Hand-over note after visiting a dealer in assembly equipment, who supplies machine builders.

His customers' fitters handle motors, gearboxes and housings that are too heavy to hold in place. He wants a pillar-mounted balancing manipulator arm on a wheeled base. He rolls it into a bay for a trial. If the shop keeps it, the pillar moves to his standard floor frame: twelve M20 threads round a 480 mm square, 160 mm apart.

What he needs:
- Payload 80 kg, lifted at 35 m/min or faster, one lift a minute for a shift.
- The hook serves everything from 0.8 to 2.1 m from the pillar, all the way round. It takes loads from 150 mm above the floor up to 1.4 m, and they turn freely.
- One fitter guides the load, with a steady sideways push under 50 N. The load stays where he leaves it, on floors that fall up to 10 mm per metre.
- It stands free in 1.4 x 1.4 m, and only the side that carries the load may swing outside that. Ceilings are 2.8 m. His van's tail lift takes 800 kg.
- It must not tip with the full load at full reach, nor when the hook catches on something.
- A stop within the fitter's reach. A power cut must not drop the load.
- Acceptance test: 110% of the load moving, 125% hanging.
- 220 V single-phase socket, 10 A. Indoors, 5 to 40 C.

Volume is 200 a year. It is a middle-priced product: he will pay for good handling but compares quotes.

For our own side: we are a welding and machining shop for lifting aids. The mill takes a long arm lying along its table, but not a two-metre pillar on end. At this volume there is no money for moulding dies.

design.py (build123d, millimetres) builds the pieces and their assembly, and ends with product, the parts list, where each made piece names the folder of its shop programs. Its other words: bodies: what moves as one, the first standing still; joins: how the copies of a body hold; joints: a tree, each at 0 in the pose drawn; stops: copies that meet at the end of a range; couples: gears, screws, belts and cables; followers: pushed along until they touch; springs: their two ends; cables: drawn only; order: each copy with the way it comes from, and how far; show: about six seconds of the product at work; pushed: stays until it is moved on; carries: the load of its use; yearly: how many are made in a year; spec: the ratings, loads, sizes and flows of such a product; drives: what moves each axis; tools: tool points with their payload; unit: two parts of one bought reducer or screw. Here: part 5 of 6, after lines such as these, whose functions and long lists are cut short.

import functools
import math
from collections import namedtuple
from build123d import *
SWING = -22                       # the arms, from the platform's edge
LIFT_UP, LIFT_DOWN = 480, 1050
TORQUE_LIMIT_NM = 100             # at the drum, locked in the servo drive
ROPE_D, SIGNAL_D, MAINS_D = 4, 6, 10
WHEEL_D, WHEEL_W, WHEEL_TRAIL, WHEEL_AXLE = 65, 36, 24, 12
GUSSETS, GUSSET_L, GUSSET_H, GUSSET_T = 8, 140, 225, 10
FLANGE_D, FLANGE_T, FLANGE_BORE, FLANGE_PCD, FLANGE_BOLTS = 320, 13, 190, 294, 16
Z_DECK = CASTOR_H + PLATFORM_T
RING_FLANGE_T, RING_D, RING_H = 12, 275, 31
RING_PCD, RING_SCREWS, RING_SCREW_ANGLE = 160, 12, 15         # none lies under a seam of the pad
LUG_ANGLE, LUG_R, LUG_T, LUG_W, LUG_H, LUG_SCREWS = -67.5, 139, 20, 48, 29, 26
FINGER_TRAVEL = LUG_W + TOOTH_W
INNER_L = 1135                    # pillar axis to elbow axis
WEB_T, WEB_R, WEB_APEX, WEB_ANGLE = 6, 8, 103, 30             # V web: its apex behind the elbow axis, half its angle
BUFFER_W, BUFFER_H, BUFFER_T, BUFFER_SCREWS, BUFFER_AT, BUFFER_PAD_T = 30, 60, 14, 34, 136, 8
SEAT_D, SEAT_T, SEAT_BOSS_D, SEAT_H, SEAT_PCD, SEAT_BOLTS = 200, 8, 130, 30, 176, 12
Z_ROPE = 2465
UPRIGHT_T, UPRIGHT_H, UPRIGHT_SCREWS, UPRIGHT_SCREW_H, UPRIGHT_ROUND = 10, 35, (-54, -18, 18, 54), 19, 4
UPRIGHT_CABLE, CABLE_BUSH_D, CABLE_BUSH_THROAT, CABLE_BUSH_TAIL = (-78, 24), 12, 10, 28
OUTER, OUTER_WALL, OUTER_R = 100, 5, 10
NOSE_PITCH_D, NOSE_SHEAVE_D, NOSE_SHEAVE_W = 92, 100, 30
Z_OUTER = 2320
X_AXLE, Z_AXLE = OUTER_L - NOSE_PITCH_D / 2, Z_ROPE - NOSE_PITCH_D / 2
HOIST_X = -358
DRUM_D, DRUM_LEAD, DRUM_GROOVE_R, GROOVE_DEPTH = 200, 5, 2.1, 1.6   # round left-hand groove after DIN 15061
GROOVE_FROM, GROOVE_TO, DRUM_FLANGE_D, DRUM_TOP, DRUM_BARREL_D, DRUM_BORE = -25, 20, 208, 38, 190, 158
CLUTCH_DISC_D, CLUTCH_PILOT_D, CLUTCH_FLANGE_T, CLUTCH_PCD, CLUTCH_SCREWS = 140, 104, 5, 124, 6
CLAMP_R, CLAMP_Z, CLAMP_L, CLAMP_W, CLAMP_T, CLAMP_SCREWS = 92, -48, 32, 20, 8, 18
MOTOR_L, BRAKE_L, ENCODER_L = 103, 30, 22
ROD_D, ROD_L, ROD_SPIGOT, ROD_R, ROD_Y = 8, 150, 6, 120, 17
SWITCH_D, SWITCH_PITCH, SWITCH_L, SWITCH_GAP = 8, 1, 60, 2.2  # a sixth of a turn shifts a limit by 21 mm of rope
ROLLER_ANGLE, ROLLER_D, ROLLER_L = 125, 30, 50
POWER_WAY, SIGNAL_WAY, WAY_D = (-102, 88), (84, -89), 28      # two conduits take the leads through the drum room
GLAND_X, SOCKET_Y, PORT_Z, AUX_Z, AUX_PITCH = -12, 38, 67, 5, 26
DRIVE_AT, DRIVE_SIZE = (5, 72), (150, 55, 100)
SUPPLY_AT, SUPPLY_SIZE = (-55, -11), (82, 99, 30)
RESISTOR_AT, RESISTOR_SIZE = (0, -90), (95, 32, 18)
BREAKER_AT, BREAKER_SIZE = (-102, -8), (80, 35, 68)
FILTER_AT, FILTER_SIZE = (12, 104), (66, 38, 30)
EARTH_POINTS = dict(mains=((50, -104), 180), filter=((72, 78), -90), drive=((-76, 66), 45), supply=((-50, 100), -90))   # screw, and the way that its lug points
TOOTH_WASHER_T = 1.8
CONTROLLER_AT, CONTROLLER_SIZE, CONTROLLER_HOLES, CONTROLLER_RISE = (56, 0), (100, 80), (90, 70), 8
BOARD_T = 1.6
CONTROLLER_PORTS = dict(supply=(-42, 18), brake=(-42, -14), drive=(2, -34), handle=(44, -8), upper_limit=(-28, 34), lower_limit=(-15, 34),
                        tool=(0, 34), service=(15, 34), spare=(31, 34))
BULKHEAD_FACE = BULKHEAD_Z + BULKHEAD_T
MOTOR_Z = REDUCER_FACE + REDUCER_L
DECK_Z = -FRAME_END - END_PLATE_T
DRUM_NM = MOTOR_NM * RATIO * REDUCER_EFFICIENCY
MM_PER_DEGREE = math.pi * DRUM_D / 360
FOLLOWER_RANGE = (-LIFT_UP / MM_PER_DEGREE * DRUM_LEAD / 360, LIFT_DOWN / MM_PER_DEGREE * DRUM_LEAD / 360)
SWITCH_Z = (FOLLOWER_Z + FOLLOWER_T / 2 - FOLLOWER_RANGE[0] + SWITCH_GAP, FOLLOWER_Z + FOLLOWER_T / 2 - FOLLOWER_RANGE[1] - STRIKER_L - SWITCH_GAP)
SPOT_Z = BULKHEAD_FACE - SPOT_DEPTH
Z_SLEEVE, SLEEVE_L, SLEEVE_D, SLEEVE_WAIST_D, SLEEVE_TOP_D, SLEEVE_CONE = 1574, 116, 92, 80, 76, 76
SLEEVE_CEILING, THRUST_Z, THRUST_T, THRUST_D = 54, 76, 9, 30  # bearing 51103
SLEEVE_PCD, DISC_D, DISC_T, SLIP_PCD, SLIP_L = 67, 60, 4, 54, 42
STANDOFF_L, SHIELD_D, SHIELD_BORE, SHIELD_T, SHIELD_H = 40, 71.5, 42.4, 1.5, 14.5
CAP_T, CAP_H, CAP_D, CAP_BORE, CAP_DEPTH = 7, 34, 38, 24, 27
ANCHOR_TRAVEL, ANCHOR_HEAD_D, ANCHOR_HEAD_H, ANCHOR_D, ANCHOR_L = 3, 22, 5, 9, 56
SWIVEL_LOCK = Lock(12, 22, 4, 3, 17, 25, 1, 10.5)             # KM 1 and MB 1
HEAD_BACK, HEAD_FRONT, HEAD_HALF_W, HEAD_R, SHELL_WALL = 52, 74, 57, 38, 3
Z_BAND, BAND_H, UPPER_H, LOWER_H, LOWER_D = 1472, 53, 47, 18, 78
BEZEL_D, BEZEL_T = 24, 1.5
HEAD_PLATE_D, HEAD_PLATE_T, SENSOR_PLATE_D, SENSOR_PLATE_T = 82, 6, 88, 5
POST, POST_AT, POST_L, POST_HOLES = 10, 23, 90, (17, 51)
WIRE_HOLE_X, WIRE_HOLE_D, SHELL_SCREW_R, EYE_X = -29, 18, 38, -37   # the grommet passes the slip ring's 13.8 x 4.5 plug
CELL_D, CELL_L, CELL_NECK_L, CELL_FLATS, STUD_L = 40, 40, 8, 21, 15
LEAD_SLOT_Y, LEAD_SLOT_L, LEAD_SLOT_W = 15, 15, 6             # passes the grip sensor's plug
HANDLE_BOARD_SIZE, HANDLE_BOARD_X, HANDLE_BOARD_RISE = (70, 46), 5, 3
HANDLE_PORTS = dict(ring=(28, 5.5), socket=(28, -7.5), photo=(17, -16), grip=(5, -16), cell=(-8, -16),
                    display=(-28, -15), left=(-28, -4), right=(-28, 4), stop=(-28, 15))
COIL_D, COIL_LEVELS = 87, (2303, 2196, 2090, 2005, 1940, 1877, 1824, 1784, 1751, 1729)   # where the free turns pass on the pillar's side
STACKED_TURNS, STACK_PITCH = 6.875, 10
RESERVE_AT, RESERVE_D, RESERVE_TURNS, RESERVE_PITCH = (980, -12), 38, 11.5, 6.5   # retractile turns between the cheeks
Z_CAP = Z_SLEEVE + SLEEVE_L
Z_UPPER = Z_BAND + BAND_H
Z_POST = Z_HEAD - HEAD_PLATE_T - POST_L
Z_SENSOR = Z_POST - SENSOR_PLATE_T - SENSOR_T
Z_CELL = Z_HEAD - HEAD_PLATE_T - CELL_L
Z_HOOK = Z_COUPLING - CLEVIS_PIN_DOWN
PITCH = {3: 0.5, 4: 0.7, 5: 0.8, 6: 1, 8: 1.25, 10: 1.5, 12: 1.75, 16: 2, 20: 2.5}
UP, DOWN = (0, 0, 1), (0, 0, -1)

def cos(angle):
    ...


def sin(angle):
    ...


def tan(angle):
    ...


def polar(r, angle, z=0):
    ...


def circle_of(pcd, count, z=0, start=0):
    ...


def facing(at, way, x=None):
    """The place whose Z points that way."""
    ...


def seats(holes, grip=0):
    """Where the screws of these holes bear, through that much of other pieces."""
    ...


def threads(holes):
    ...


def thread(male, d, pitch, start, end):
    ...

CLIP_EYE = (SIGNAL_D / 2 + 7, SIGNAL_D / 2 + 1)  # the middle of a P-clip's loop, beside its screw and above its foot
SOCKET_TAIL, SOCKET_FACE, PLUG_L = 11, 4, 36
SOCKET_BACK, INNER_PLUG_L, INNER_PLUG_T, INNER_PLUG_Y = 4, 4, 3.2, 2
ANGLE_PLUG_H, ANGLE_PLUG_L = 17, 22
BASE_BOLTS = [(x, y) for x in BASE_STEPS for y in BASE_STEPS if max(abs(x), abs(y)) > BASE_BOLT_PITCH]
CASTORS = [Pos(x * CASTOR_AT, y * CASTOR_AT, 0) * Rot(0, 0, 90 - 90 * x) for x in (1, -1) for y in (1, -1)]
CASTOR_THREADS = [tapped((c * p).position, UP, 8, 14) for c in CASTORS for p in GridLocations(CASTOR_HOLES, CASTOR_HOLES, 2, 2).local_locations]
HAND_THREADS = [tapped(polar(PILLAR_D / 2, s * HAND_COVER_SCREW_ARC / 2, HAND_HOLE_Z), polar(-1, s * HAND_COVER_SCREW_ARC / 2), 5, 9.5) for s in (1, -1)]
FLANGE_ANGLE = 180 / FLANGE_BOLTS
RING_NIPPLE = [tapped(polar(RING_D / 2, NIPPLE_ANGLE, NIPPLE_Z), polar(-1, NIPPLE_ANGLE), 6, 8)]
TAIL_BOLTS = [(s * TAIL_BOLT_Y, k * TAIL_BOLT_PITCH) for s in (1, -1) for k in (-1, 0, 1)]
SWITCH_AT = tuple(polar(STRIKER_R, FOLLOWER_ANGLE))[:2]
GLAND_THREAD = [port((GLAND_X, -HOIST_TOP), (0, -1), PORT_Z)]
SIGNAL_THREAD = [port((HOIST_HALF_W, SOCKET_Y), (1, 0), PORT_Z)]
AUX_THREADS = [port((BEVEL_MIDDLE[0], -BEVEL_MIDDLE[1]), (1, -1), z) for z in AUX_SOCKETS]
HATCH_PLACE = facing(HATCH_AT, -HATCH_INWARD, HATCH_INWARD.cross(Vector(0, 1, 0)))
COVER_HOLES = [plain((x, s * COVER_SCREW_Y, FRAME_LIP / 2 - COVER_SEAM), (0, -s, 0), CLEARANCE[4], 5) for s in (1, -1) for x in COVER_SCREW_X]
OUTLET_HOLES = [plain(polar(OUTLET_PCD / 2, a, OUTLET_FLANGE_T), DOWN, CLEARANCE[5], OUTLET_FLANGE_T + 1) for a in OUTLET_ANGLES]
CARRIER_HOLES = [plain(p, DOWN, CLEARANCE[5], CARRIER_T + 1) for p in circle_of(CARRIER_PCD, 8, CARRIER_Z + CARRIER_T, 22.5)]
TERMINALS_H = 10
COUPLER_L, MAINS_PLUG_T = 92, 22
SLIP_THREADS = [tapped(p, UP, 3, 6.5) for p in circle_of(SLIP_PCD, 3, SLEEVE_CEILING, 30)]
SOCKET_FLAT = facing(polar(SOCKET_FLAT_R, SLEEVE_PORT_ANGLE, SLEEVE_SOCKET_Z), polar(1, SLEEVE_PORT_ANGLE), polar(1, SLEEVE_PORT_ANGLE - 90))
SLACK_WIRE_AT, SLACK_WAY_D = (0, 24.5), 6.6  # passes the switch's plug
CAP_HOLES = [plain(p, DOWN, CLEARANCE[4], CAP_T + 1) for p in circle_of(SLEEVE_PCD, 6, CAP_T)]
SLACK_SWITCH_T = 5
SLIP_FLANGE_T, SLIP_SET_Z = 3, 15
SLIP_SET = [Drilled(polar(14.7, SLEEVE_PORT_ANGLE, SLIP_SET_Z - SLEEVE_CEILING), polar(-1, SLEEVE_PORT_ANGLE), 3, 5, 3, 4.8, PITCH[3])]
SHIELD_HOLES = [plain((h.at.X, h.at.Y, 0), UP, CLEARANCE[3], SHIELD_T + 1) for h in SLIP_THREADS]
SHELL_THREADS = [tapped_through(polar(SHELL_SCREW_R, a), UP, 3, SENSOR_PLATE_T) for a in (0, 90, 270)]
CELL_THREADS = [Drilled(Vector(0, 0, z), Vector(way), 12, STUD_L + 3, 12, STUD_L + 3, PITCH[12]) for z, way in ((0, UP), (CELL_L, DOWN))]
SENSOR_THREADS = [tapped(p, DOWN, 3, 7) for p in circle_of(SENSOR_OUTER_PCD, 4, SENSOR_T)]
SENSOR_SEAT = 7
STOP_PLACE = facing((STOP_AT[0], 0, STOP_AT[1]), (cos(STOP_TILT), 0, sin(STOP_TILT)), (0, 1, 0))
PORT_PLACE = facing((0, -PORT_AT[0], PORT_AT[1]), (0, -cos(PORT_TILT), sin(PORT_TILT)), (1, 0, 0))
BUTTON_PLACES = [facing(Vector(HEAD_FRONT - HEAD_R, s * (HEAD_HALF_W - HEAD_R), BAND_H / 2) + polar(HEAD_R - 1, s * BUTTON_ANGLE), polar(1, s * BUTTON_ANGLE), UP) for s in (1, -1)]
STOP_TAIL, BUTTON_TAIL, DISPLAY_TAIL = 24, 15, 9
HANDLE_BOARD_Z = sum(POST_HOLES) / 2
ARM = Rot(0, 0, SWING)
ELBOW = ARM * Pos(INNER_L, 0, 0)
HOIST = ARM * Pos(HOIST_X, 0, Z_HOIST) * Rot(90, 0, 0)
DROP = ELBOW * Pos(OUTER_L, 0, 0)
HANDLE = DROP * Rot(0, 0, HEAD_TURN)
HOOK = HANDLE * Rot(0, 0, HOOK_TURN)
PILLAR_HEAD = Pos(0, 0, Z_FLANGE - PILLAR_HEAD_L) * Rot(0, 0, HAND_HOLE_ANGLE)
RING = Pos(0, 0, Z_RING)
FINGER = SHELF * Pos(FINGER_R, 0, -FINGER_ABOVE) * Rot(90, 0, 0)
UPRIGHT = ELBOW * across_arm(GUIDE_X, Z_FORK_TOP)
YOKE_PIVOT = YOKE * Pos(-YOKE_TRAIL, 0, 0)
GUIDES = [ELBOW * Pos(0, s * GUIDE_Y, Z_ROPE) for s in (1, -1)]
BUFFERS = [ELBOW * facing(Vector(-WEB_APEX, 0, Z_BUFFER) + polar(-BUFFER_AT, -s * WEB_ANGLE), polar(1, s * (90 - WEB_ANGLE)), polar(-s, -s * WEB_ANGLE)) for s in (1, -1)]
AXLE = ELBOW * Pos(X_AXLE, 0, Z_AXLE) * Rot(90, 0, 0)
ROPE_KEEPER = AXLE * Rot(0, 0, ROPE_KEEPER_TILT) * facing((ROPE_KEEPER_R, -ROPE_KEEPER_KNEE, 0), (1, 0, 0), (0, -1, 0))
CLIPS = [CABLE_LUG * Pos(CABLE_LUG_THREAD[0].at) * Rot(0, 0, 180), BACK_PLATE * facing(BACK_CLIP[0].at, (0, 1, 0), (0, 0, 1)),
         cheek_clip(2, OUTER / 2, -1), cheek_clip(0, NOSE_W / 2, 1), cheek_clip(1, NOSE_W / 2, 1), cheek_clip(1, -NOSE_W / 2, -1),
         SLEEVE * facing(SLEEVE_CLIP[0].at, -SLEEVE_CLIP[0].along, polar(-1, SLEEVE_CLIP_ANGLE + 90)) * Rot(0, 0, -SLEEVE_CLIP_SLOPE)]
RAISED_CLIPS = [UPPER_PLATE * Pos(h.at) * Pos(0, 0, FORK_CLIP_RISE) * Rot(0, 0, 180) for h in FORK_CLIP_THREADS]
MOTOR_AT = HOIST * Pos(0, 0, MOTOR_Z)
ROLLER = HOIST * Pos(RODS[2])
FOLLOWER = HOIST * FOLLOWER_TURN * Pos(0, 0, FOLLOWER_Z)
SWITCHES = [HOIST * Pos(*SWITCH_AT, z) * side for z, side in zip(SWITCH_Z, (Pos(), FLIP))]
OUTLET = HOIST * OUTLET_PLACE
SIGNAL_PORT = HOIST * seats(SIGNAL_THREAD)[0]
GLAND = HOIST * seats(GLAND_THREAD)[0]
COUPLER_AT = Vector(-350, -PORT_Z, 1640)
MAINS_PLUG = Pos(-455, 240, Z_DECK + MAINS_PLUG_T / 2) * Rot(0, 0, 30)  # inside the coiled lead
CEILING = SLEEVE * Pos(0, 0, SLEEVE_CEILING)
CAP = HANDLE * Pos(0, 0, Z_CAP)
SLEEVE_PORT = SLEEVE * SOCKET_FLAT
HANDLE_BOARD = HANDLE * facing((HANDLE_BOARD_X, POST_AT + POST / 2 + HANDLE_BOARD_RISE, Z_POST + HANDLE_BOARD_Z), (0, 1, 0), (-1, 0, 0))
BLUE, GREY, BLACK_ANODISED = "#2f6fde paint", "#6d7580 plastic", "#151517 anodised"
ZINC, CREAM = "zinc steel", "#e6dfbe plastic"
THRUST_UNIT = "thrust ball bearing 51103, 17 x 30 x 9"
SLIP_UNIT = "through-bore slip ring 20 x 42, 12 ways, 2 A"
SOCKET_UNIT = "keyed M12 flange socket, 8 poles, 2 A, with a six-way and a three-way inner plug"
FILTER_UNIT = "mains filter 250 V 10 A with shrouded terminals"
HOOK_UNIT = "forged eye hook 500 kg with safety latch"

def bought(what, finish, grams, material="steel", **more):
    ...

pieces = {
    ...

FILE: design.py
    "Limit switch": bought("inductive proximity switch M8 x 1, 60 long, 24 V, 2 mm range, three-wire PNP, normally closed", "chrome", 20, "brass",
                           threads=[thread(True, SWITCH_D, SWITCH_PITCH, 0, SWITCH_L - 5)]),
    "Servo drive": bought(f"servo drive 220 V 1000 W, 7.6 A rated, 23 A peak, with two safe-torque-off inputs and a brake output, torque limit locked at {TORQUE_LIMIT_NM / DRUM_NM:.0%}", "dark grey plastic", 1100, "PC-ABS V0"),
    "Power supply": bought("enclosed power supply 220 V to 24 V 50 W", "aluminium", 230, "aluminium"),
    "Braking resistor": bought("aluminium-clad braking resistor 50 ohm 100 W with a 250 V thermostat that closes at 150 C", "aluminium", 130, "aluminium"),
    "Breaker": bought("circuit breaker 1P+N 250 V C10 with 220 V shunt trip and mounting feet", "white plastic", 210, "PA6 V0"),
    "Mains filter": bought(FILTER_UNIT, ZINC, 160),
    "Filter terminals": bought(FILTER_UNIT, "black plastic", 20, "PA6 V0"),
    "Earth lug": bought("ring terminal M5 for 1.5 mm2 earth wire", "tin", 2, "copper"),
    "Tooth washer": bought("serrated contact washer DIN 6798 A for M5", ZINC, 0.3),
    "Earth washer": bought("conical lock washer for M5, 10 x 5.3 x 1", ZINC, 0.5),
    "Mains plug": bought("moulded mains plug 250 V 10 A, three pins", "black plastic", 45, "PVC"),
    "Controller spacer": bought("nylon spacer 6 x 3.2 x 8", "white plastic", 0.2, "PA6"),
    "Board spacer": bought("nylon spacer 6 x 3.2 x 3", "white plastic", 0.1, "PA6"),
    "Mains coupler": bought("in-line mains connector 250 V 16 A, three poles, mated pair", "dark grey plastic", 90, "PA6 V0"),
    "Socket": bought("keyed M12 panel socket, 8 poles, 2 A", "chrome", 18, "brass", threads=[thread(True, 16, 1.5, 0, -SOCKET_TAIL), thread(True, 12, 1, SOCKET_FACE, 14)]),
    "Swivel socket": bought(SOCKET_UNIT, "chrome", 14, "brass", threads=[thread(True, 12, 1, SOCKET_FACE, 14)]),
    "Ring plug": bought(SOCKET_UNIT, "white plastic", 0.1, "PA6"),
    "Switch plug": bought(SOCKET_UNIT, "white plastic", 0.1, "PA6"),
    "Aux socket": bought("keyed M12 panel socket, female, 5 poles, 2 A", "chrome", 18, "brass", threads=[thread(True, 16, 1.5, 0, -SOCKET_TAIL)]),
    "Socket bezel": bought("sealing washer 24 x 16.2 x 1.5 for a panel socket", "black plastic", 0.4, "PA6"),
    "Socket nut": bought("panel nut M16 x 1.5", "chrome", 3, "brass", threads=[thread(False, 16, 1.5, 0, 3)]),
    "Hoist plug": bought("keyed M12 cable plug, 8 poles, straight", "black plastic", 20, "PA6", threads=[thread(False, 12, 1, 0, 10)]),
    "Handle plug": bought("keyed M12 cable plug, 8 poles, angled", "black plastic", 20, "PA6", threads=[thread(False, 12, 1, 0, 10)]),
    "Rope anchor": bought("swage terminal with head for 4 mm wire rope", "stainless steel", 45, "stainless steel 304"),
    "Slack switch": bought("flat inductive switch 24 V, three-wire PNP", "#e07818 plastic", 8, "PBT"),
    "Thrust race": bought(THRUST_UNIT, "steel", 16),
    "Thrust washer": bought(THRUST_UNIT, "steel", 9),
    "Swivel nut": bought("slotted nut KM 1, M12 x 1", "blackened steel", 7, threads=[thread(False, 12, 1, 0, SWIVEL_LOCK.height)]),
    "Swivel tab washer": bought("tab washer MB 1", "steel", 2),
    "Standoff": bought("hexagon standoff M3 x 40, male and female", "nickel", 8, "brass", threads=[thread(True, 3, PITCH[3], 0, -8), thread(False, 3, PITCH[3], STANDOFF_L, STANDOFF_L - 9)]),
    "Spindle washer": bought("wedge-lock washer pair for M12, 19.5 x 13 x 2.5", ZINC, 3),
    "Slip ring stator": bought(SLIP_UNIT, "aluminium", 70, "aluminium"),
    "Slip ring rotor": bought(SLIP_UNIT, "brass", 45, "brass", threads=threads(SLIP_SET)),
    "Cable bush": bought("slit rubber bend-relief grommet for 6 mm cable, for a 12 mm hole", "black rubber", 3, "rubber NBR"),
    "Lead grommet": bought("slit oval push-in rubber grommet for a 15 x 6 slot", "black rubber", 0.3, "rubber NBR"),
    "Grommet": bought("push-in rubber grommet for an 18 mm hole", "black rubber", 0.8, "rubber NBR"),
    "Load cell": bought("in-line tension load cell 200 kg, 2 mV/V, M12", "stainless steel", 260, "stainless steel", threads=threads(CELL_THREADS)),
    "Grip sensor": bought("ring force sensor 200 N, 2 mV/V, with overload stops for 1000 N", "aluminium", 50, "aluminium", threads=threads(SENSOR_THREADS)),
    "Photo sensor": bought("diffuse photoelectric sensor M6, 24 V", "chrome", 8, "brass", threads=[thread(True, 6, 1, 14, -13)]),
    "Linear bearing": bought("self-aligning linear ball bush 16 x 28 x 37, without rubbing seals", "steel", 45),
    "Bearing clip": bought("internal circlip DIN 472 28 x 1.2", "blackened steel", 1.8, "spring steel"),
    "Grip mount": bought("rubber isolating grommet for a 5 mm hole, 7 mm grip", "black rubber", 0.15, "rubber NBR"),
    "Mount eyelet": bought("flanged brass eyelet 3.8 x 3.1 x 10 for an isolating grommet", "brass", 0.4, "brass"),
    "Stop button": bought("emergency stop button 16 mm, two NC contacts, 24 V 1 A", "#e0483c plastic", 16, "PA6", threads=[thread(True, 16, 1, 0, -12)]),
    "Stop button nut": bought("panel nut M16 x 1", "black plastic", 1, "PA6", threads=[thread(False, 16, 1, 0, 3)]),
    "Push button": bought("sealed push button 12 mm, 24 V", "black plastic", 5, "PA6", threads=[thread(True, 12, 0.75, 0, -9)]),
    "Button nut": bought("panel nut M12 x 0.75", "chrome", 1, "brass", threads=[thread(False, 12, 0.75, 0, 2.5)]),
    "Display": bought("OLED display module 0.96 inch, 5 V, I2C, with adhesive bezel", "#4a5058 plastic", 8, "PC"),
    "Cross pin": bought("spring pin ISO 8752 6 x 50", "blackened steel", 7),
    "Hook": bought(HOOK_UNIT, "#d62e28 paint", 330),
    "Hook latch": bought(HOOK_UNIT, "#d62e28 paint", 15),
    "Test weight": bought("demonstration weight 38 kg with lifting eye", BLUE, 38000, "cast iron", prop=True),
}

COUNT = {"Bearer": 4, "Castor": 4, "Castor wheel": 4, "Castor bolt": len(CASTOR_THREADS), "Base washer": len(BASE_BOLTS), "Base bolt": len(BASE_BOLTS), "Base gusset": GUSSETS, "Top gusset": GUSSETS,
         "Flange bolt": FLANGE_BOLTS, "Hub screw": RING_SCREWS, "Seat bolt": SEAT_BOLTS, "Buffer screw": 4, "Guide base screw": len(UPRIGHT_SCREWS),
         "Hoist bolt": len(TAIL_BOLTS), "Outlet screw": len(OUTLET_HOLES), "Carrier screw": len(CARRIER_HOLES), "Cover screw": 2 * len(COVER_HOLES), "Deck screw": 6,
         "Clutch screw": CLUTCH_SCREWS, "Cap screw": len(CAP_HOLES), "Standoff": len(SLIP_THREADS), "Shield screw": len(SHIELD_HOLES), "Shell screw": len(SHELL_THREADS),
         **dict.fromkeys(["Tooth washer", "Earth lug", "Earth washer", "Earth screw"], len(EARTH_POINTS)),
         **dict.fromkeys(["Reducer screw", "Motor screw", "End plate screw", "Controller spacer", "Controller screw", "Bulkhead screw", "Socket screw", "Head post",
                          "Upper post screw", "Lower post screw", "Sensor screw", "Grip mount", "Mount eyelet", "Mount washer", "Grip screw", "Board spacer", "Board screw"], 4),
         **dict.fromkeys(["Hand cover screw", "Lug screw", "Stop pad", "Stop block", "Finger clip", "Stiffener", "Knee", "Buffer pad", "Buffer", "Elbow cone", "Elbow cup", "Elbow seal", "Keeper bolt",
                          "Damper plunger", "Damper spring", "Thrust disc", "Damper body", "Damper screw", "Damper nut", "Guide post", "Guide inner ring", "Guide spacer", "Guide screw",
                          "Nose inner ring", "Nose outer ring", "Clip spacer", "Spacer screw", "Hoist cover", "Hatch screw", "Clamp screw", "End plate dowel", "Guide rod",
                          "Roller clip", "Limit switch", "Switch nut", "Slack switch screw", "Roof washer", "Roof screw", "Push button", "Button nut"], 2)}


def of(*names):
    """Every copy of these pieces; a name with its number stands for itself."""
    return [copy for name in names for copy in ([name] if name[-1].isdigit() else [f"{name}-{k + 1}" for k in range(COUNT.get(name, 1))])]


def numbered(name, *numbers):
    return [f"{name}-{k}" for k in numbers]


def spot(place, *point):
    return [round(v, 3) for v in (place * Pos(*point)).position]


def way(place, *vector):
    return [round(v, 6) for v in ((place * Pos(*(vector or UP))).position - place.position).normalized()]


bodies = {
    "pillar": [],
    **{f"castor wheel {k}": [f"Castor wheel-{k}"] for k in (1, 2, 3, 4)},
    "inner arm": of("Slewing inner ring", "Hub screw", "Arm hub", "Arm pad", "Inner tube", "Tail plate", "Stop shelf", "Stop block", "Stop pad", "Finger pin", "Finger clip",
                    "Cable lug", "Back plate", "Stiffener", "Knee", "Fork rib",
                    "Upper fork plate", "Lower fork plate", "Fork web", "Buffer pad", "Buffer", "Buffer screw", "Guide upright", "Damper body", "Elbow seat", "Seat bolt",
                    "Elbow cone", "Seal ring", "Elbow spacer", "Elbow pin", "Elbow washer", "Elbow tab washer", "Elbow nut", "Pin keeper", "Keeper bolt", "Damper pad", "Pressure ring", "Damper plunger", "Thrust disc",
                    "Damper spring", "Damper screw", "Damper nut", "Guide base", "Guide base screw", "Yoke boss", "Yoke bush",
                    "Cable bush", *numbered("Cable clip", 1, 2, 8, 9), *numbered("Clip screw", 1, 2), "Clip spacer", "Spacer screw",
                    "Hoist frame", "Hoist bolt", "Hoist dowel", "Diamond pin", "Hoist cover", "Cover screw", "Rope hatch", "Hatch screw", "Rope outlet", "Outlet ring", "Outlet screw", "Reducer carrier", "Carrier screw",
                    "Reducer case", "Reducer screw", "Motor stator", "Motor brake", "Motor encoder", "Motor screw", "Drum inner ring", "End plate",
                    "End plate screw", "End plate dowel", "Power conduit", "Signal conduit", "Guide rod", "Roller axle", "Roller clip", "Limit switch", "Switch nut",
                    "Servo drive", "Power supply", "Braking resistor", "Deck screw", "Controller board", "Controller spacer", "Controller screw", "Breaker", "Mains filter", "Filter terminals",
                    "Bulkhead screw", "Tooth washer", "Earth lug", "Earth washer", "Earth screw", "Mains gland", "Socket-1", *numbered("Aux socket", 1, 2, 3), "Hoist plug"),
    "finger": of("Stop finger"),
    "mains coupler": of("Mains coupler"),
    # The clutch slips only on overload, and turns with the drum as one
    "drum": of("Drum", "Clutch hub", "Clutch disc", "Clutch screw", "Reducer output", "Key-1", "Drum outer ring", "Drum spacer", "Drum washer", "Drum bolt", "Rope clamp", "Clamp screw"),
    "rotor": of("Motor rotor", "Reducer input", "Key-2"),
    "follower": of("Follower", "Follower pin", "Striker"),
    "roller": of("Pressure roller"),
    "yoke": of("Guide yoke", "Yoke pin", "Yoke clip", "Guide post", "Guide inner ring", "Guide spacer", "Guide cover", "Guide screw"),
    **{f"guide sheave {k}": [f"Guide sheave-{k}", f"Guide outer ring-{k}"] for k in (1, 2)},
    "outer arm": of("Elbow hub", "Elbow cup", "Elbow seal", "Outer tube", "Doubler", "Arm gusset", "Nose cap", "Cheek", "Far cheek", "Rope keeper", "Nose inner ring", "Middle spacer",
                    "Side spacer", "Sliding bush", "Nose axle", "Axle washer", "Axle nut", *numbered("Cable clip", 3, 4, 5, 6), *numbered("Clip screw", 3, 4, 5, 6)),
    "nose sheave": of("Nose sheave", "Nose outer ring"),
    "anchor": of("Rope anchor"),
    "swivel": of("Slack spring", "Swivel cap", "Cap screw", "Stop disc", "Slack switch", "Slack switch screw", "Swivel sleeve", "Swivel socket", "Ring plug", "Switch plug", "Socket screw",
                 "Handle plug", "Cable clip-7", "Clip screw-7", "Grease nipple-2", "Vent screw", "Thrust race", "Swivel outer ring", "Slip ring stator", "Standoff", "Lead shield", "Shield screw"),
    # The grip gives half a millimetre on its mounts and sensor
    "handle": of("Thrust washer", "Swivel washer", "Swivel tab washer", "Swivel nut", "Swivel inner ring", "Slip ring rotor", "Slip ring set screw", "Spindle", "Spindle washer", "Head plate", "Grommet", "Head post", "Upper post screw",
                 "Lower post screw", "Sensor plate", "Lead grommet", "Load cell", "Grip sensor", "Sensor screw", "Photo sensor", "Photo sensor nut", "Load rod",
                 "Grip", "Grip mount", "Mount eyelet", "Mount washer", "Grip screw", "Linear bearing", "Bearing clip",
                 "Handle board", "Board spacer", "Board screw", "Upper shell", "Roof washer", "Roof screw", "Head band", "Lower shell", "Shell screw", "Stop button", "Stop button nut", "Aux socket-4",
                 "Socket bezel", "Socket nut", "Display", "Push button", "Button nut", "Coupling", "Cross pin", "Clevis pin", "Clevis clip"),
    "hook": of("Hook", "Hook latch", "Test weight"),
}


def joined(how, base, *names):
    return [[copy, other, how] for copy in of(*names) for other in of(base)]


def paired(how, first, second):
    return [[f"{first}-{k}", f"{second}-{k}", how] for k in (1, 2)]


# Every thread without a nylon insert, lock nut or lock washer is fitted with thread locker, but for the slewing ring's, which are torqued and checked
joins = [
    # MAG fillet welds, and one butt weld under the pillar's head
    *joined("weld", "Platform", "Bearer"),
    *joined("weld", "Pillar tube", "Base plate", "Base gusset", "Pillar head"),
    *joined("weld", "Pillar head", "Top gusset", "Pillar flange"),
    *joined("weld", "Base plate", "Base gusset"),
    *joined("weld", "Pillar flange", "Top gusset"),
    *joined("weld", "Arm pad", "Arm hub"),
    *joined("weld", "Inner tube", "Arm pad", "Tail plate", "Back plate", "Stiffener", "Cable lug"),
    *joined("weld", "Stop shelf", "Tail plate", "Stop block"),
    *joined("weld", "Back plate", "Stiffener", "Knee", "Upper fork plate", "Lower fork plate", "Fork web", "Fork rib"),
    *joined("weld", "Stiffener-2", "Knee"),
    *joined("weld", "Fork web", "Upper fork plate", "Lower fork plate", "Buffer pad"),
    *joined("weld", "Upper fork plate", "Fork rib", "Guide upright"),
    *joined("weld", "Guide base", "Yoke boss"),
    *joined("weld", "Guide yoke", "Yoke pin"),
    *joined("weld", "Elbow hub", "Outer tube", "Doubler", "Arm gusset"),
    *joined("weld", "Outer tube", "Doubler", "Nose cap", "Cheek", "Far cheek"),
    *joined("weld", "Doubler", "Arm gusset"),
    *joined("weld", "Rope keeper", "Cheek", "Far cheek"),
    *paired("glue", "Stop pad", "Stop block"),
    *joined("glue", "Pressure ring", "Damper pad"),
    *joined("glue", "Head band", "Display"),
    *joined("press", "Stop lug", "Lug dowel"),
    *joined("press", "Yoke boss", "Yoke bush"),
    *joined("press", "Elbow hub", "Elbow cup", "Elbow seal"),
    *paired("press", "Guide outer ring", "Guide sheave"),
    *joined("press", "Nose sheave", "Nose outer ring"),
    *joined("press", "Hoist frame", "Hoist dowel", "Diamond pin", "End plate dowel", "Guide rod", "Roller axle", "Power conduit", "Signal conduit"),
    *joined("press", "Drum", "Drum outer ring"),
    *joined("press", "Follower", "Follower pin", "Striker"),
    *joined("press", "Reducer output", "Key-1"),
    *joined("press", "Motor rotor", "Key-2"),
    *joined("press", "Swivel sleeve", "Swivel outer ring"),
    *joined("press", "Head plate", "Grommet"), *joined("press", "Sensor plate", "Lead grommet"),  # pushed in, each clings by its own spring
    *joined("press", "Coupling", "Cross pin"),
    *joined("snap", "Guide upright", "Cable bush"),
    *joined("snap", "Grip", "Bearing clip"),
    *joined("snap", "Grip sensor", "Grip mount"),
    *joined("snap", "Finger pin", "Finger clip"),
    *joined("snap", "Yoke pin", "Yoke clip"),
    *joined("snap", "Roller axle", "Roller clip"),
    *joined("snap", "Clevis pin", "Clevis clip"),
    *joined("rests", "Platform", "Mains plug"),
    *joined("linked", "Hook", "Test weight"),
]

# The finger's tooth, slid aside, meets the lug when the tail stands over it; the outer arm's side meets the buffer's nearer edge.
SWING_RANGE = [LUG_ANGLE - SWING + side * 180 for side in (-1, 1)]
BUFFER_EDGE = (BUFFER_AT + WEB_APEX * cos(WEB_ANGLE) - BUFFER_W / 2, WEB_APEX * sin(WEB_ANGLE) - BUFFER_PAD_T - BUFFER_T)
FOLD = round(180 - WEB_ANGLE - math.degrees(math.asin(OUTER / 2 / math.hypot(*BUFFER_EDGE)) - math.atan2(BUFFER_EDGE[1], BUFFER_EDGE[0])), 2)
DRUM_AXIS = way(HOIST, *DOWN)


def hinge(name, on, moves, place, axis=UP, **more):
    return {"name": name, "type": "hinge", "on": on, "moves": moves, "at": spot(place, 0, 0, 0), "axis": list(axis), **more}


joints = [
    hinge("swing", "pillar", "inner arm", RING * Pos(0, 0, RING_H / 2), range=SWING_RANGE),
    hinge("elbow", "inner arm", "outer arm", ELBOW * Pos(0, 0, Z_OUTER), range=[-FOLD, FOLD], holds_by=["Damper pad-1", "Elbow hub-1"]),
    {"name": "finger", "type": "slide", "on": "inner arm", "moves": "finger", "at": spot(FINGER, 0, 0, 0), "axis": way(FINGER), "range": [-FINGER_TRAVEL, 0]},
    # The drum's range is the controller's; the limit switches are set just beyond it.
    hinge("drum", "inner arm", "drum", HOIST, DRUM_AXIS, range=[-LIFT_UP / MM_PER_DEGREE, LIFT_DOWN / MM_PER_DEGREE]),
    # Folding the elbow wraps rope round the guide sheaves, and shifts the hook by 23 mm at most
    {"name": "lift", "type": "cord", "on": "outer arm", "moves": "anchor", "at": spot(DROP, 0, 0, Z_AXLE), "axis": list(DOWN), "range": [-LIFT_UP, LIFT_DOWN]},
    {"name": "slack", "type": "slide", "on": "anchor", "moves": "swivel", "at": spot(CAP, 0, 0, CAP_DEPTH), "axis": list(UP), "range": [0, ANCHOR_TRAVEL]},
    hinge("swivel", "swivel", "handle", CEILING),
    hinge("hook", "handle", "hook", HOOK * Pos(0, 0, Z_HOOK), way(HOOK, 0, 1, 0), slack=True),
    hinge("coupler", "inner arm", "mains coupler", ARM * Pos(COUPLER_AT) * Pos(0, 0, COUPLER_L), slack=True),
    hinge("rotor", "inner arm", "rotor", MOTOR_AT, DRUM_AXIS),
    {"name": "follower", "type": "slide", "on": "inner arm", "moves": "follower", "at": spot(FOLLOWER, ROD_R, 0, 0), "axis": DRUM_AXIS, "range": list(FOLLOWER_RANGE)},
    hinge("yoke", "inner arm", "yoke", YOKE_PIVOT),
    hinge("roller", "inner arm", "roller", ROLLER, DRUM_AXIS),
    *[hinge(f"guide sheave {k + 1}", "yoke", f"guide sheave {k + 1}", g) for k, g in enumerate(GUIDES)],
    hinge("nose sheave", "outer arm", "nose sheave", AXLE, way(AXLE, *DOWN)),
    *[hinge(f"castor wheel {k + 1}", "pillar", f"castor wheel {k + 1}", c * Pos(WHEEL_TRAIL, 0, WHEEL_D / 2), (0, 1, 0)) for k, c in enumerate(CASTORS)],
]


# ---------------------------------------------------------------- cables
def routed(body, place, r, *corners):
    """Straight runs from corner to corner, joined by bends of radius r."""
    corners = [Vector(c) for c in corners]
    runs = [(b - a).normalized() for a, b in zip(corners, corners[1:])]
    points = [(corners[0], runs[0])]
    for corner, u, v in zip(corners[1:], runs, runs[1:]):
        half = u.get_angle(v) / 2
        if half > 0.5:
            points += [(corner - u * r * tan(half), u), (corner + (v - u).normalized() * (r / cos(half) - r), u + v), (corner + v * r * tan(half), v)]
    points.append((corners[-1], runs[-1]))
    return [[body, spot(place, *p), way(place, *u)] for (p, u), (last, _) in zip(points, [(None, 0), *points]) if last is None or (p - last).length > 0.5]


def hanging(body, place, *points):
    """A smooth curve through these points; the first and last only give the ends their direction."""
    points = [Vector(p) for p in points]
    return [[body, spot(place, *p), way(place, *((b - p).normalized() + (p - a).normalized()))] for a, p, b in zip(points, points[1:], points[2:])]


def wound(body, place, d, start, turns, top, bottom):
    """Turns about Z from that angle on, clockwise if turns is negative."""
    steps = round(abs(turns) * 8)
    return [[body, spot(place, *polar(d / 2, start + 360 * turns * k / steps, top + (bottom - top) * k / steps)),
             way(place, *polar(math.pi * d * turns, start + 360 * turns * k / steps + 90, bottom - top))] for k in range(steps + 1)]


def clipped(body, clip, sense):
    return [[body, spot(clip, sense * x, *CLIP_EYE), way(clip, sense, 0, 0)] for x in (-6, 6)]


def cable(d, through, finish="black rubber"):
    return {"d": d, "finish": finish, "through": through}


def in_hoist(d, *corners, finish="black rubber"):
    return cable(d, routed("inner arm", HOIST, 3.3 * d, *corners), finish)


def in_handle(*corners, body="handle", d=2):
    return cable(d, routed(body, HANDLE, 3.3 * d, *corners), "dark grey plastic")


def at_controller(name, rise):
    """The last two corners of a lead that comes down on this socket of the controller."""
    u, v = CONTROLLER_PORTS[name]
    x, y, z = CONTROLLER_AT[0] + u, CONTROLLER_AT[1] - v, DECK_Z - CONTROLLER_RISE - BOARD_T
    return (x, y, z - rise), (x, y, z)


def at_drive(k, reach=26):
    x, y, z = DRIVE_AT[0] + 27 * (k - 2), DRIVE_AT[1] - DRIVE_SIZE[1] / 2 - 4, DECK_Z - DRIVE_SIZE[2] + 12
    return (x, y - reach, z), (x, y, z)


def from_board(name, dx=0, dz=0):
    """A lead leaves this socket of the handle board and runs to the board's edge."""
    u, v = HANDLE_PORTS[name]
    x, y, z = HANDLE_BOARD_X - u, POST_AT + POST / 2 + HANDLE_BOARD_RISE + BOARD_T, Z_POST + HANDLE_BOARD_Z + v
    return (x, y, z), (x, y + 9, z), (x + dx, y + 9, z + dz)


def own(place, *point):
    return (place * Pos(*point)).position


def in_conduit(at, dx, dy, *heights):
    """Corners of a lead that runs through a conduit, so far off its axis."""
    return [(at[0] + dx, at[1] + dy, z) for z in heights]


def aux_lead(k, name, off, rise):
    tail = AUX_THREADS[k].at + AUX_THREADS[k].along * SOCKET_TAIL
    return in_hoist(2.5, tail, *in_conduit(SIGNAL_WAY, off, -off, tail.Z, DECK_Z - rise - CONTROLLER_RISE - BOARD_T), *at_controller(name, rise))


def from_lug(name, reach):
    """The first two corners of the one wire that is crimped in this earth lug."""
    at, turn = EARTH_POINTS[name]
    return [Vector(*at, EARTH_Z) + polar(16 + far, turn) for far in (0, reach)]


def to_inner_plug(x, y, reach):
    """The last two corners of a lead that ends in a plug on the swivel socket."""
    return [own(Pos(0, 0, Z_SLEEVE) * SOCKET_FLAT, x, y, -SOCKET_BACK - INNER_PLUG_L - far) for far in (reach, 0)]


def in_sleeve(*corners):
    return [polar(r, angle, Z_SLEEVE + z) for r, angle, z in corners]


MAINS_END = GLAND_THREAD[0].at + GLAND_THREAD[0].along * 16
MAINS_BEND = GLAND_THREAD[0].at + GLAND_THREAD[0].along * 32
BREAKER_IN, BREAKER_OUT, TERMINAL_Z = BREAKER_AT[1] - BREAKER_SIZE[0] / 2, BREAKER_AT[1] + BREAKER_SIZE[0] / 2, BULKHEAD_FACE + 38
FILTER_TOP = BULKHEAD_FACE + FILTER_SIZE[2] + TERMINALS_H
SUPPLY_STRIP = (SUPPLY_AT[0] + SUPPLY_SIZE[1] / 2 - 7, DECK_Z - SUPPLY_SIZE[2] + 12)
SIGNAL_TAIL = SIGNAL_THREAD[0].at + SIGNAL_THREAD[0].along * SOCKET_TAIL
STOP_BACK = Pos(0, 0, Z_UPPER) * STOP_PLACE * Pos(0, 0, -STOP_TAIL)
SIDE_TAIL = own(Pos(0, 0, Z_UPPER) * PORT_PLACE, 0, 0, BEZEL_T - SOCKET_TAIL)
EARTH_Z, GREEN_YELLOW = SPOT_Z + TOOTH_WASHER_T + 2.5, "#7fb030 plastic"
DRIVE_EARTH = Vector(DRIVE_AT[0] - DRIVE_SIZE[0] / 2, DRIVE_AT[1] - 16, DECK_Z - 60)
RESERVE = ELBOW * facing((*RESERVE_AT, Z_OUTER + (OUTER + RESERVE_D + SIGNAL_D) / 2 + 1), (1, 0, 0), (0, -1, 0))
STACK_BOTTOM = COIL_LEVELS[-1] - STACKED_TURNS * STACK_PITCH


def button_corners(k):
    return [own(Pos(0, 0, Z_BAND) * BUTTON_PLACES[k], 0, 0, -BUTTON_TAIL - far) for far in (12, 0)]

# Rails. 220 V, 10 A from the mains lead through gland, breaker and filter to the servo drive and the 24 V supply.
#        Earth to its own screw on a bare seat of the frame; filter, drive and supply each have their own wire, lug and seat on it.
#        24 V, 2.1 A from the supply to the controller, which feeds the brake (0.4 A), limit switches, tool socket (0.5 A, fused) and handle (0.15 A).
#        5 V, 0.1 A from a regulator on each board.
# Every lead that crosses the drum room lies in a conduit: power and earth in one, signals in the other.
# Motor:          servo drive, U V W and earth in a screened 4 x 1.0 mm2 cable; 7.6 A rated, 23 A for seconds. The resistor takes what lowering gives back.
# Resistor:       its thermostat, on two cores, fires the breaker's shunt trip: a stuck chopper cuts the mains, and the brake falls in.
# Encoder:        servo drive, screened cable. The controller commands the drive and reads the height over RS-485.
# Brake:          two cores from relays K1 and K2 in series, and it falls in when either drops. K1's coil lies between the first stop channel and the
#                 processor, K2's between the second and the drive's brake output, which opens on any trip. Both contacts are read back and tried in turn at each stop.
# Limit switches: three cores each to the controller, which reads them and passes them by copper to the drive's over-travel inputs.
# Handle:         eight cores along the arms, through the coil and the slip ring: 24 V, 0 V, RS-485 A and B, two stop channels, slack switch, screen.
# Slack switch:   three wires (24 V, 0 V, signal) to an inner plug of the sleeve's socket; the controller loads the signal with 10 kilohm.
# Stop button:    two contacts, each from 24 V to one safe-torque-off input of the drive and to the coil of one brake relay.
# Load cell, grip sensor, display, buttons and side socket: a keyed socket each on the handle board.
cables = [
    cable(ROPE_D, [*routed("drum", HOIST, 0, (14, -CLAMP_R - ROPE_D / 2, CLAMP_Z), (-12, -CLAMP_R - ROPE_D / 2, CLAMP_Z)),
                   *wound("drum", HOIST, DRUM_BARREL_D + ROPE_D + 0.4, 225, -0.125, CLAMP_Z + 3, GROOVE_FROM - 12),
                   *wound("drum", HOIST, DRUM_D + 0.3, 90, GROOVE_FROM / DRUM_LEAD, GROOVE_FROM, 0)], "stainless steel"),
    cable(ROPE_D, [*routed("inner arm", ARM, 0, (HOIST_X, 0, Z_ROPE + 0.15), (INNER_L - 70, 0, Z_ROPE)),
                   *[[body, spot(ELBOW, x, 0, Z_ROPE), way(ELBOW, 1, 0, 0)] for body, x in (("yoke", 0), ("outer arm", 60))],
                   *wound("outer arm", AXLE, NOSE_PITCH_D, 90, -0.25, 0, 0),
                   ["anchor", spot(CAP, 0, 0, ANCHOR_TRAVEL + ANCHOR_L), list(DOWN)]], "stainless steel"),
    # the mains lead, coiled on the platform, and its tail from the coupler into the hoist; the coil gives the slack for the swing
    cable(MAINS_D, [["mains coupler", spot(ARM, *COUPLER_AT), list(DOWN)], ["inner arm", spot(ARM, -340, -PORT_Z, 1000), list(DOWN)],
                    *hanging("pillar", Pos(), (-345, 70, 1000), (-315, 150, 480), (-290, 205, 230), (-305, 240, 165), (-380, 300, 150)),
                    *wound("pillar", Pos(-420, 290, 0), 270, 60, 3.25, Z_DECK + 42, Z_DECK + MAINS_D / 2),
                    *hanging("pillar", Pos(0, 0, Z_DECK), (-537, 357, 5), (-540, 290, 6), (-505, 238, 9), (-455, 240, 11)), ["pillar", spot(MAINS_PLUG, 0, 0, 0), way(MAINS_PLUG, 1, 0, 0)]]),
    cable(MAINS_D, [["mains coupler", spot(ARM, *COUPLER_AT + Vector(0, 0, COUPLER_L)), list(UP)], ["inner arm", spot(GLAND, 0, 0, 130), way(GLAND, *DOWN)],
                    ["inner arm", spot(GLAND, 0, 0, 26), way(GLAND, *DOWN)], ["inner arm", spot(HOIST, *MAINS_END), way(GLAND, *DOWN)]]),
    *[in_hoist(3, MAINS_END, MAINS_BEND, (-40, y, TERMINAL_Z), (BREAKER_AT[0] + side, y, TERMINAL_Z), (BREAKER_AT[0] + side, BREAKER_IN, TERMINAL_Z), finish=colour)
      for side, y, colour in ((-9, -70, "#7a4a22 plastic"), (9, -64, "#2050c0 plastic"))],
    in_hoist(3, MAINS_END, MAINS_BEND, *from_lug("mains", 20)[::-1], finish=GREEN_YELLOW),
    in_hoist(2.5, *from_lug("filter", 12), (72, 50, 76), (62, FILTER_AT[1], 72), (FILTER_AT[0] + FILTER_SIZE[0] / 2, FILTER_AT[1], 72), finish=GREEN_YELLOW),
    in_hoist(2.5, *from_lug("drive", 9), (-58, 84, 76), *in_conduit(POWER_WAY, 8.5, 2, 76, -130), (-88, DRIVE_EARTH.Y, DRIVE_EARTH.Z), DRIVE_EARTH, finish=GREEN_YELLOW),
    in_hoist(2.5, *from_lug("supply", 9), (-50, 75, 84), *in_conduit(POWER_WAY, 8.5, -2, 84, -124), (-88, 48, -160), (-78, 22, -158),
             (SUPPLY_STRIP[0] - 14, -8, -146), (SUPPLY_STRIP[0], -8, -146), (SUPPLY_STRIP[0], -8, SUPPLY_STRIP[1]), finish=GREEN_YELLOW),
    *[in_hoist(3, (BREAKER_AT[0] + side, BREAKER_OUT, TERMINAL_Z), (BREAKER_AT[0] + side, 56 - side / 2, TERMINAL_Z), (-50, FILTER_AT[1] - side - 20, FILTER_TOP + 48),
               (FILTER_AT[0] + 22, FILTER_AT[1] - side, FILTER_TOP + 48), (FILTER_AT[0] + 22, FILTER_AT[1] - side, FILTER_TOP), finish=colour)
      for side, colour in ((-9, "#7a4a22 plastic"), (9, "#2050c0 plastic"))],
    # filter to drive, drive to supply, supply to controller
    in_hoist(7, (FILTER_AT[0] - 22, FILTER_AT[1], FILTER_TOP), (FILTER_AT[0] - 22, FILTER_AT[1], FILTER_TOP + 30), *in_conduit(POWER_WAY, 0, 7.5, FILTER_TOP + 30, -195), (-119, 63, -195), (-100, 10, -195),
             *at_drive(0, 30)),
    in_hoist(5, *at_drive(0, 20)[::-1], (-49, 20, -160), (SUPPLY_STRIP[0], 8, -160), (SUPPLY_STRIP[0], 8, SUPPLY_STRIP[1])),
    in_hoist(4, (SUPPLY_STRIP[0], -28, SUPPLY_STRIP[1]), (SUPPLY_STRIP[0] - 4, -28, -152), *at_controller("supply", 35)),
    # motor, brake, encoder, resistor, its thermostat, control
    in_hoist(7, (-20, 47, MOTOR_Z + MOTOR_L - 22), (-97, 47, MOTOR_Z + MOTOR_L - 22), *in_conduit(POWER_WAY, 0, -7.5, 100, -210), (-85, -12, -210), (5, -12, -195), at_drive(2)[1], finish="#e07818 plastic"),
    in_hoist(4, (-16, 45, MOTOR_Z + MOTOR_L + 15), (-107, 45, MOTOR_Z + MOTOR_L + 15), *in_conduit(POWER_WAY, -8, 3, 110, -150), (-100, 0, -172), *at_controller("brake", 55)),
    in_hoist(5, (0, -46, MOTOR_Z + MOTOR_L + BRAKE_L + 10), (0, -80, MOTOR_Z + MOTOR_L + BRAKE_L + 10), *in_conduit(SIGNAL_WAY, -7, -3, 120, -195), (32, -30, -195), at_drive(3)[1], finish="#3c9048 plastic"),
    in_hoist(5, (RESISTOR_AT[0] - 30, RESISTOR_AT[1], DECK_Z - RESISTOR_SIZE[2]), (RESISTOR_AT[0] - 30, RESISTOR_AT[1], -182), (-22, -10, -182), *at_drive(1, 18), finish="white plastic"),
    in_hoist(3, (RESISTOR_AT[0] - 42, RESISTOR_AT[1], DECK_Z - RESISTOR_SIZE[2]), (RESISTOR_AT[0] - 42, RESISTOR_AT[1], -145), (-113, -40, -145), (-116, 66, -145), *in_conduit(POWER_WAY, -8, -3.5, -128, 72),
             (-117, 66, 72), (BREAKER_AT[0], 50, 72), (BREAKER_AT[0], BREAKER_OUT, 72), finish="white plastic"),
    in_hoist(5, *at_drive(4, 36)[::-1], (59, 4, -160), *at_controller("drive", 20)),
    # sockets and limit switches to the controller
    in_hoist(5, SIGNAL_TAIL, (102, SOCKET_Y, PORT_Z), (102, 0, 84), *in_conduit(SIGNAL_WAY, 3, 7, 84, -126), *at_controller("handle", 48)),
    aux_lead(0, "tool", -0.5, 40), aux_lead(1, "service", 2.5, 33), aux_lead(2, "spare", 5.5, 26),
    in_hoist(2.5, (*SWITCH_AT, SWITCH_Z[0] + SWITCH_L), (*SWITCH_AT, 112), *in_conduit(SIGNAL_WAY, -6, 6, 112, -150), *at_controller("upper_limit", 30)),
    in_hoist(2.5, (*SWITCH_AT, SWITCH_Z[1] - SWITCH_L), (*SWITCH_AT, -153), *at_controller("lower_limit", 36)),
    # the signal cable: along the arms, round the nose, and down the rope as a retractile coil whose last turns lie stacked on the sleeve;
    # it is clipped fast on the fork, and the 230 mm that the folding elbow asks come from retractile turns between the cheeks, which take them back
    cable(SIGNAL_D, [["inner arm", spot(SIGNAL_PORT, 0, 0, SOCKET_FACE + PLUG_L), way(SIGNAL_PORT)], ["inner arm", spot(ARM, -112, -45, 2398), way(ARM, 1, 0.6, 0)], *clipped("inner arm", CLIPS[0], -1),
                     *hanging("inner arm", ARM, (0, 12, 2400), (140, -5, 2389), (400, -25, 2388), (586, -30, 2393), (751, -30, 2420), (870, -28, 2448)), *clipped("inner arm", CLIPS[1], 1),
                     *hanging("inner arm", ARM, (880, -28, 2452), (920, -36, 2446), (955, -60, 2432), (988, -76, 2422), (1015, -78, 2421)),
                     *clipped("inner arm", RAISED_CLIPS[0], -1), *clipped("inner arm", RAISED_CLIPS[1], -1),
                     *[["inner arm", spot(UPRIGHT, *UPRIGHT_CABLE, x), way(UPRIGHT)] for x in (-12, UPRIGHT_T + 2 + CABLE_BUSH_TAIL)],
                     *hanging("outer arm", ELBOW, (95, -78, 2429), (267, -60, 2364), (455, -56, 2334), (653, -56, 2339), (804, -56, 2360), (890, -52, 2376), (950, -42, 2375), (976, -30, 2374)),
                     *wound("outer arm", RESERVE, RESERVE_D, 90, RESERVE_TURNS, 0, RESERVE_TURNS * RESERVE_PITCH),
                     *hanging("outer arm", ELBOW, (1055, -16, 2412), (1066, -31, 2413), (1088, -36, 2417), (1119, -38, 2423), (1133, -41, 2429), (1139, -43, 2443), (1133, -45, 2457), (1119, -46, 2463)), *clipped("outer arm", CLIPS[2], 1),
                     *hanging("outer arm", ELBOW, (1107, -46, 2463), (1082, -54, 2473), (1061, -61, 2459), (1057, -60, 2428), (1057, -60, 2390)), *clipped("outer arm", CLIPS[3], -1),
                     *hanging("outer arm", ELBOW, (1057, -60, 2376), (1075, -60, 2344), (1109, -60, 2329), (1146, -60, 2340), (1172, -60, 2368)), *clipped("outer arm", CLIPS[4], -1),
                     *hanging("outer arm", ELBOW, (1182, -60, 2378), (1222, -46, 2392), (1242, 0, 2394), (1222, 46, 2392), (1182, 60, 2378)), *clipped("outer arm", CLIPS[5], -1),
                     *hanging("outer arm", ELBOW, (1172, 60, 2368), (1150, 52, 2336), (1140, 10, 2316)),
                     *[point for k, (high, low) in enumerate(zip(COIL_LEVELS, COIL_LEVELS[1:]))
                       for point in wound("outer arm" if k < 2 else "swivel", DROP, COIL_D, 180, 1, high, low)[:-1]],
                     *wound("swivel", DROP, COIL_D, 180, STACKED_TURNS, COIL_LEVELS[-1], STACK_BOTTOM), *clipped("swivel", CLIPS[6], -1),
                     *hanging("swivel", DROP, (-42, -15, 1633), (-43, -40, 1615), (-34, -65, 1599), (-9, -74, 1594), (16, -65, 1593)),
                     ["swivel", spot(SLEEVE_PORT, ANGLE_PLUG_L, 0, SOCKET_FACE + ANGLE_PLUG_H), way(SLEEVE_PORT, -1, 0, 0)]]),
    # in the swivel, above the shield, with the slack to draw both plugs out through the socket's hole
    in_handle(*in_sleeve((27, -38, SLEEVE_CEILING - SLIP_FLANGE_T), (27, -38, 42), (30, -74, 42), (30, -74, 17)), *to_inner_plug(0, INNER_PLUG_Y, 7), body="swivel"),
    *[in_handle((x, 9, Z_CAP - DISC_T - SLACK_SWITCH_T), (x, 9, 1674), (x, SLACK_WIRE_AT[1], 1674), (x, SLACK_WIRE_AT[1], Z_SLEEVE + 44 + x),
                *in_sleeve((33.3, 52, 44 + x), (33.3, 28, 44 + x), (33, 4, 44 + x)), to_inner_plug(-x, -INNER_PLUG_Y - 23 - x, 6)[0], *to_inner_plug(-x, -INNER_PLUG_Y, 6),
                body="swivel", d=1.2) for x in (1.4, 0, -1.4)],
    # in the head
    in_handle(*from_board("ring", -14), (-37, 0, 1512.5), (-37, 0, 1532), (WIRE_HOLE_X, 0, 1550), *in_sleeve((27, 180, -3.5), (12.5, 180, SLEEVE_CEILING - SLIP_L - 1))),
    in_handle(*from_board("socket", -14), (-37, 10, 1499.5), (0, -28, 1505), (0, -28, SIDE_TAIL.Z - 2.8), SIDE_TAIL),
    in_handle(*from_board("photo", dz=-13.5), (-12, 14, 1477.5), (-12, 14, 1492), (EYE_X, 0, 1492), (EYE_X, 0, Z_POST - SENSOR_PLATE_T + 14)),
    in_handle(*from_board("grip", dz=-13.5), (0, LEAD_SLOT_Y, 1477.5), (0, LEAD_SLOT_Y, Z_SENSOR + SENSOR_SEAT)),
    in_handle(*from_board("cell", dz=-13.5), (13, 13, 1477.5), (13, 13, Z_CELL + CELL_NECK_L)),
    in_handle(*from_board("display", 14), (47, 0, 1492), (HEAD_FRONT - 2 - DISPLAY_TAIL, 0, 1492)),
    in_handle(*from_board("left", 14), *button_corners(0)),
    in_handle(*from_board("right", 14), (47, -4, 1511), *button_corners(1)),
    *[in_handle(*[Vector(p) + Vector(0, 0, k) for p in from_board("stop", 14)], (49, 0, 1520 + k), own(STOP_BACK, k, -7.5, 4), d=1.5) for k in (1.5, -1.5)],
]


# ---------------------------------------------------------------- order of assembly
def copies(names):
    return [names] if names[0] == "@" else of(*names.split(", "))


def put(names, place=Pos(), vector=UP, travel=60, **more):
    return {"put": copies(names), "from": way(place, *vector), "travel": travel, **more}


def first(names):
    return {"put": copies(names)}


def group(name, *steps):
    return {"group": name, "steps": list(steps)}


def along(names, place, *moves):
    return {"put": copies(names), "path": [[a - b for a, b in zip(spot(place, *move), spot(place, 0, 0, 0))] for move in moves]}


def clips(*numbers):
    return [put(f"{name}-{k}", CLIPS[k - 1], travel=20) for k in numbers for name in ("Cable clip", "Clip screw")]


FRONT, BACK, LEFT, RIGHT = (1, 0, 0), (-1, 0, 0), (0, 1, 0), (0, -1, 0)
order = [
    group("platform", first("Platform"), *[put(b, vector=DOWN) for b in of("Bearer")],
          *[put(f"Castor-{k}, Castor wheel-{k}", vector=DOWN) for k in (1, 2, 3, 4)], put("Castor bolt", vector=DOWN, travel=20)),
    {"put": ["@platform"]},
    # The pillar's head is welded and faced by itself; both arms are bored and faced as weldments, before anything is fitted to them.
    group("pillar", first("Base plate"), put("Pillar tube"), put("Base gusset"),
          group("pillar head", first("Pillar head"), put("Pillar flange"), *[put(f"Top gusset-{k + 1}", vector=p) for k, p in enumerate(circle_of(2, GUSSETS))]),
          put("@pillar head")),
    put("@pillar"), put("Base washer"), put("Base bolt"),

    # The shelf is welded to the tail plate from both sides, and that to the tube, before the hub comes near.
    group("inner arm", first("Inner tube"),
          group("tail", first("Tail plate"), put("Stop shelf", vector=DOWN), put("Stop block", vector=DOWN)), put("@tail", ARM, BACK),
          group("hub", first("Arm hub"), put("Arm pad")), put("@hub", vector=DOWN), put("Cable lug"),
          put("Back plate", ARM, FRONT), put("Stiffener-1"), put("Stiffener-2", vector=DOWN), put("Knee", vector=DOWN),
          put("Lower fork plate", ARM, FRONT), put("Fork web"), put("Upper fork plate"), put("Fork rib"), put("Guide upright"),
          *[put(f"Buffer pad-{k + 1}", b) for k, b in enumerate(BUFFERS)],
          put("Stop pad", vector=DOWN), put("Stop finger", vector=DOWN), put("Finger pin", FINGER, travel=220), put("Finger clip", vector=DOWN, travel=30),
          put("Slewing outer ring, Slewing inner ring", vector=DOWN), put("Hub screw", vector=DOWN, travel=70)),
    put("@inner arm"),
    *[along(f"Flange bolt-{k + 1}", Pos(), (0, 0, -40), p) for k, p in enumerate(circle_of(200, FLANGE_BOLTS, 0, FLANGE_ANGLE))],
    put("Grease nipple-1", RING * seats(RING_NIPPLE)[0]),
    put("Hand cover", PILLAR_HEAD, FRONT), *[put(f"Hand cover screw-{k + 1}", PILLAR_HEAD * s, travel=20) for k, s in enumerate(seats(HAND_THREADS))],
    group("lug", first("Stop lug"), put("Lug dowel", vector=DOWN)), put("@lug"), put("Lug screw"),
    *[step for k, b in enumerate(BUFFERS) for step in (put(f"Buffer-{k + 1}", b), put(f"Buffer screw-{2 * k + 1}, Buffer screw-{2 * k + 2}", b))],
    along("Elbow seat", ARM, (0, 0, 20), (260, 0, 0)), along("Seat bolt", ARM, (0, 0, 60), (260, 0, 0)),

    group("outer arm", first("Elbow hub"), put("Outer tube", ARM, FRONT), put("Doubler", vector=DOWN), put("Arm gusset", vector=DOWN), put("Nose cap", ARM, FRONT),
          put("Cheek", AXLE), put("Far cheek", AXLE, DOWN), put("Rope keeper", ARM, FRONT),
          put("Elbow cup-1, Elbow cone-1", vector=DOWN), put("Elbow spacer", travel=160), put("Elbow cup-2, Elbow cone-2"),
          put("Elbow seal-1", vector=DOWN), put("Seal ring", vector=DOWN), put("Elbow seal-2")),
    put("@outer arm", ARM, FRONT, 200), group("lining", first("Pressure ring"), put("Damper pad", vector=DOWN)), put("@lining", ARM, LEFT, 160),
    put("Elbow pin", travel=230), put("Pin keeper"), put("Keeper bolt"), put("Elbow washer", vector=DOWN), put("Elbow tab washer", vector=DOWN), put("Elbow nut", vector=DOWN),
    put("Damper plunger"), put("Damper spring"), put("Thrust disc"), put("Damper body"),
    *[step for k in (1, 2) for step in (group(f"damper screw {k}", first(f"Damper screw-{k}"), put(f"Damper nut-{k}", vector=DOWN)), put(f"@damper screw {k}"))],

    put("Clip spacer", travel=20), put("Cable clip-8, Cable clip-9", travel=20), put("Spacer screw", travel=30), put("Cable bush", travel=30),
    group("guide", first("Guide base"), put("Yoke boss", vector=DOWN), put("Yoke bush"),
          group("yoke", first("Guide yoke"), put("Yoke pin", vector=DOWN)), put("@yoke"), put("Yoke clip", ARM, BACK, 40)),
    put("@guide"), put("Guide base screw", ARM, FRONT, 30), put("Guide post"),
    *[step for k in (1, 2) for step in (group(f"guide sheave {k}", first(f"Guide sheave-{k}"), put(f"Guide outer ring-{k}, Guide inner ring-{k}", vector=DOWN)), put(f"@guide sheave {k}"))],
    put("Guide spacer"), put("Guide cover"), put("Guide screw"),
    *clips(3),
    group("nose sheave", first("Nose sheave"), put("Nose outer ring-1, Nose inner ring-1", AXLE), put("Middle spacer", AXLE, DOWN), put("Nose outer ring-2, Nose inner ring-2", AXLE, DOWN)),
    put("@nose sheave", ROPE_KEEPER, BACK, 120), put("Side spacer"), put("Sliding bush", AXLE, DOWN), put("Nose axle", AXLE, travel=150), put("Axle washer", AXLE, DOWN), put("Axle nut", AXLE, DOWN),
    *clips(1, 2, 4, 5, 6),

    group("hoist", first("Hoist frame"), put("Hoist dowel, Diamond pin", HOIST, FRONT), put("End plate dowel", HOIST, DOWN),
          group("reducer", first("Reducer case, Reducer input, Reducer output"), put("Drum spacer", HOIST, DOWN), put("Key-1", HOIST, FRONT, 20),
                put("Reducer carrier", HOIST, DOWN, 180), put("Reducer screw", HOIST, DOWN)),
          put("@reducer", HOIST, travel=220), put("Carrier screw", HOIST),
          group("motor", first("Motor stator, Motor rotor, Motor brake, Motor encoder"), put("Key-2", HOIST, FRONT, 20)),
          put("@motor", HOIST, travel=90), put("Motor screw", HOIST, travel=170),
          group("drum", first("Drum"), put("Drum outer ring, Drum inner ring", HOIST), put("Clutch hub, Clutch disc", HOIST, DOWN), put("Clutch screw", HOIST, DOWN),
                put("Rope clamp", HOIST, RIGHT), put("Clamp screw", HOIST, RIGHT)),
          put("@drum", HOIST, DOWN, 180), put("Drum washer", HOIST, DOWN), put("Drum bolt", HOIST, DOWN),
          group("follower", first("Follower"), put("Follower pin", FOLLOWER, BACK), put("Striker", HOIST, DOWN)),
          along("@follower", FOLLOWER, (2.5, 0, 0), (0, 0, -150)), put("Guide rod", HOIST, DOWN, 170),
          group("roller", first("Roller axle"), put("Roller clip-1", HOIST, polar(1, ROLLER_ANGLE), 20), put("Pressure roller", HOIST, travel=100),
                put("Roller clip-2", HOIST, polar(1, ROLLER_ANGLE), 20)),
          put("@roller", HOIST, DOWN, 170), put("Power conduit, Signal conduit", HOIST, DOWN, 170), put("End plate", HOIST, DOWN), put("End plate screw", HOIST, DOWN),
          *[put(f"{name}-{k + 1}", s, travel=80) for k, s in enumerate(SWITCHES) for name in ("Limit switch", "Switch nut")],
          put("Controller spacer", HOIST, DOWN), put("Controller board", HOIST, DOWN), put("Controller screw", HOIST, DOWN),
          put("Power supply", HOIST, DOWN), put("Deck screw-3, Deck screw-4", HOIST, DOWN), put("Servo drive, Braking resistor", HOIST, DOWN),
          put("Deck screw-1, Deck screw-2, Deck screw-5, Deck screw-6", HOIST, DOWN, 120),
          put("Tooth washer", HOIST, travel=180), put("Breaker, Earth lug", HOIST, travel=180), put("Mains filter, Filter terminals", HOIST, travel=180),
          put("Earth washer", HOIST, travel=180), put("Bulkhead screw, Earth screw", HOIST, travel=180),
          put("Mains gland", GLAND), put("Socket-1", SIGNAL_PORT, travel=20), *[put(f"Aux socket-{k + 1}", HOIST * s, travel=25) for k, s in enumerate(seats(AUX_THREADS))],
          put("Rope outlet", OUTLET), put("Outlet ring", OUTLET), put("Outlet screw", OUTLET), put("Rope hatch", HOIST * HATCH_PLACE), put("Hatch screw", HOIST * HATCH_PLACE),
          put("Hoist cover-1", HOIST, travel=170), put("Hoist cover-2", HOIST, DOWN, 170),
          *[put(", ".join(numbered("Cover screw", *numbers)), HOIST, side, 20) for numbers, side in (((1, 2, 7, 8), LEFT), ((3, 4, 5, 6), RIGHT))]),
    put("@hoist", ARM, BACK), put("Hoist bolt", ARM, FRONT), put("Hoist plug", SIGNAL_PORT, travel=15), put("Mains coupler", vector=DOWN), put("Mains plug"),

    group("handle",
          group("head frame", first("Sensor plate"), put("Load rod", vector=DOWN, travel=90), put("Load cell"), put("Head post"), put("Lower post screw", vector=DOWN),
                put("Photo sensor"), put("Photo sensor nut")),
          {"put": ["@head frame"]},
          group("grip", first("Grip"), put("Linear bearing", vector=DOWN), put("Bearing clip", vector=DOWN, travel=20),
                group("grip sensor", first("Grip sensor"), put("Grip mount", travel=20), put("Mount eyelet", vector=DOWN, travel=20)),
                put("@grip sensor"), put("Mount washer", travel=20), put("Grip screw")),
          put("@grip", vector=DOWN, travel=220), put("Sensor screw", travel=110), put("Lead grommet", travel=12),
          group("head plate", first("Head plate"), put("Grommet", vector=DOWN, travel=15)), put("@head plate"), put("Upper post screw"), put("Spindle washer"), put("Spindle"),
          put("Board spacer", HANDLE_BOARD), put("Handle board", HANDLE_BOARD), put("Board screw", HANDLE_BOARD),
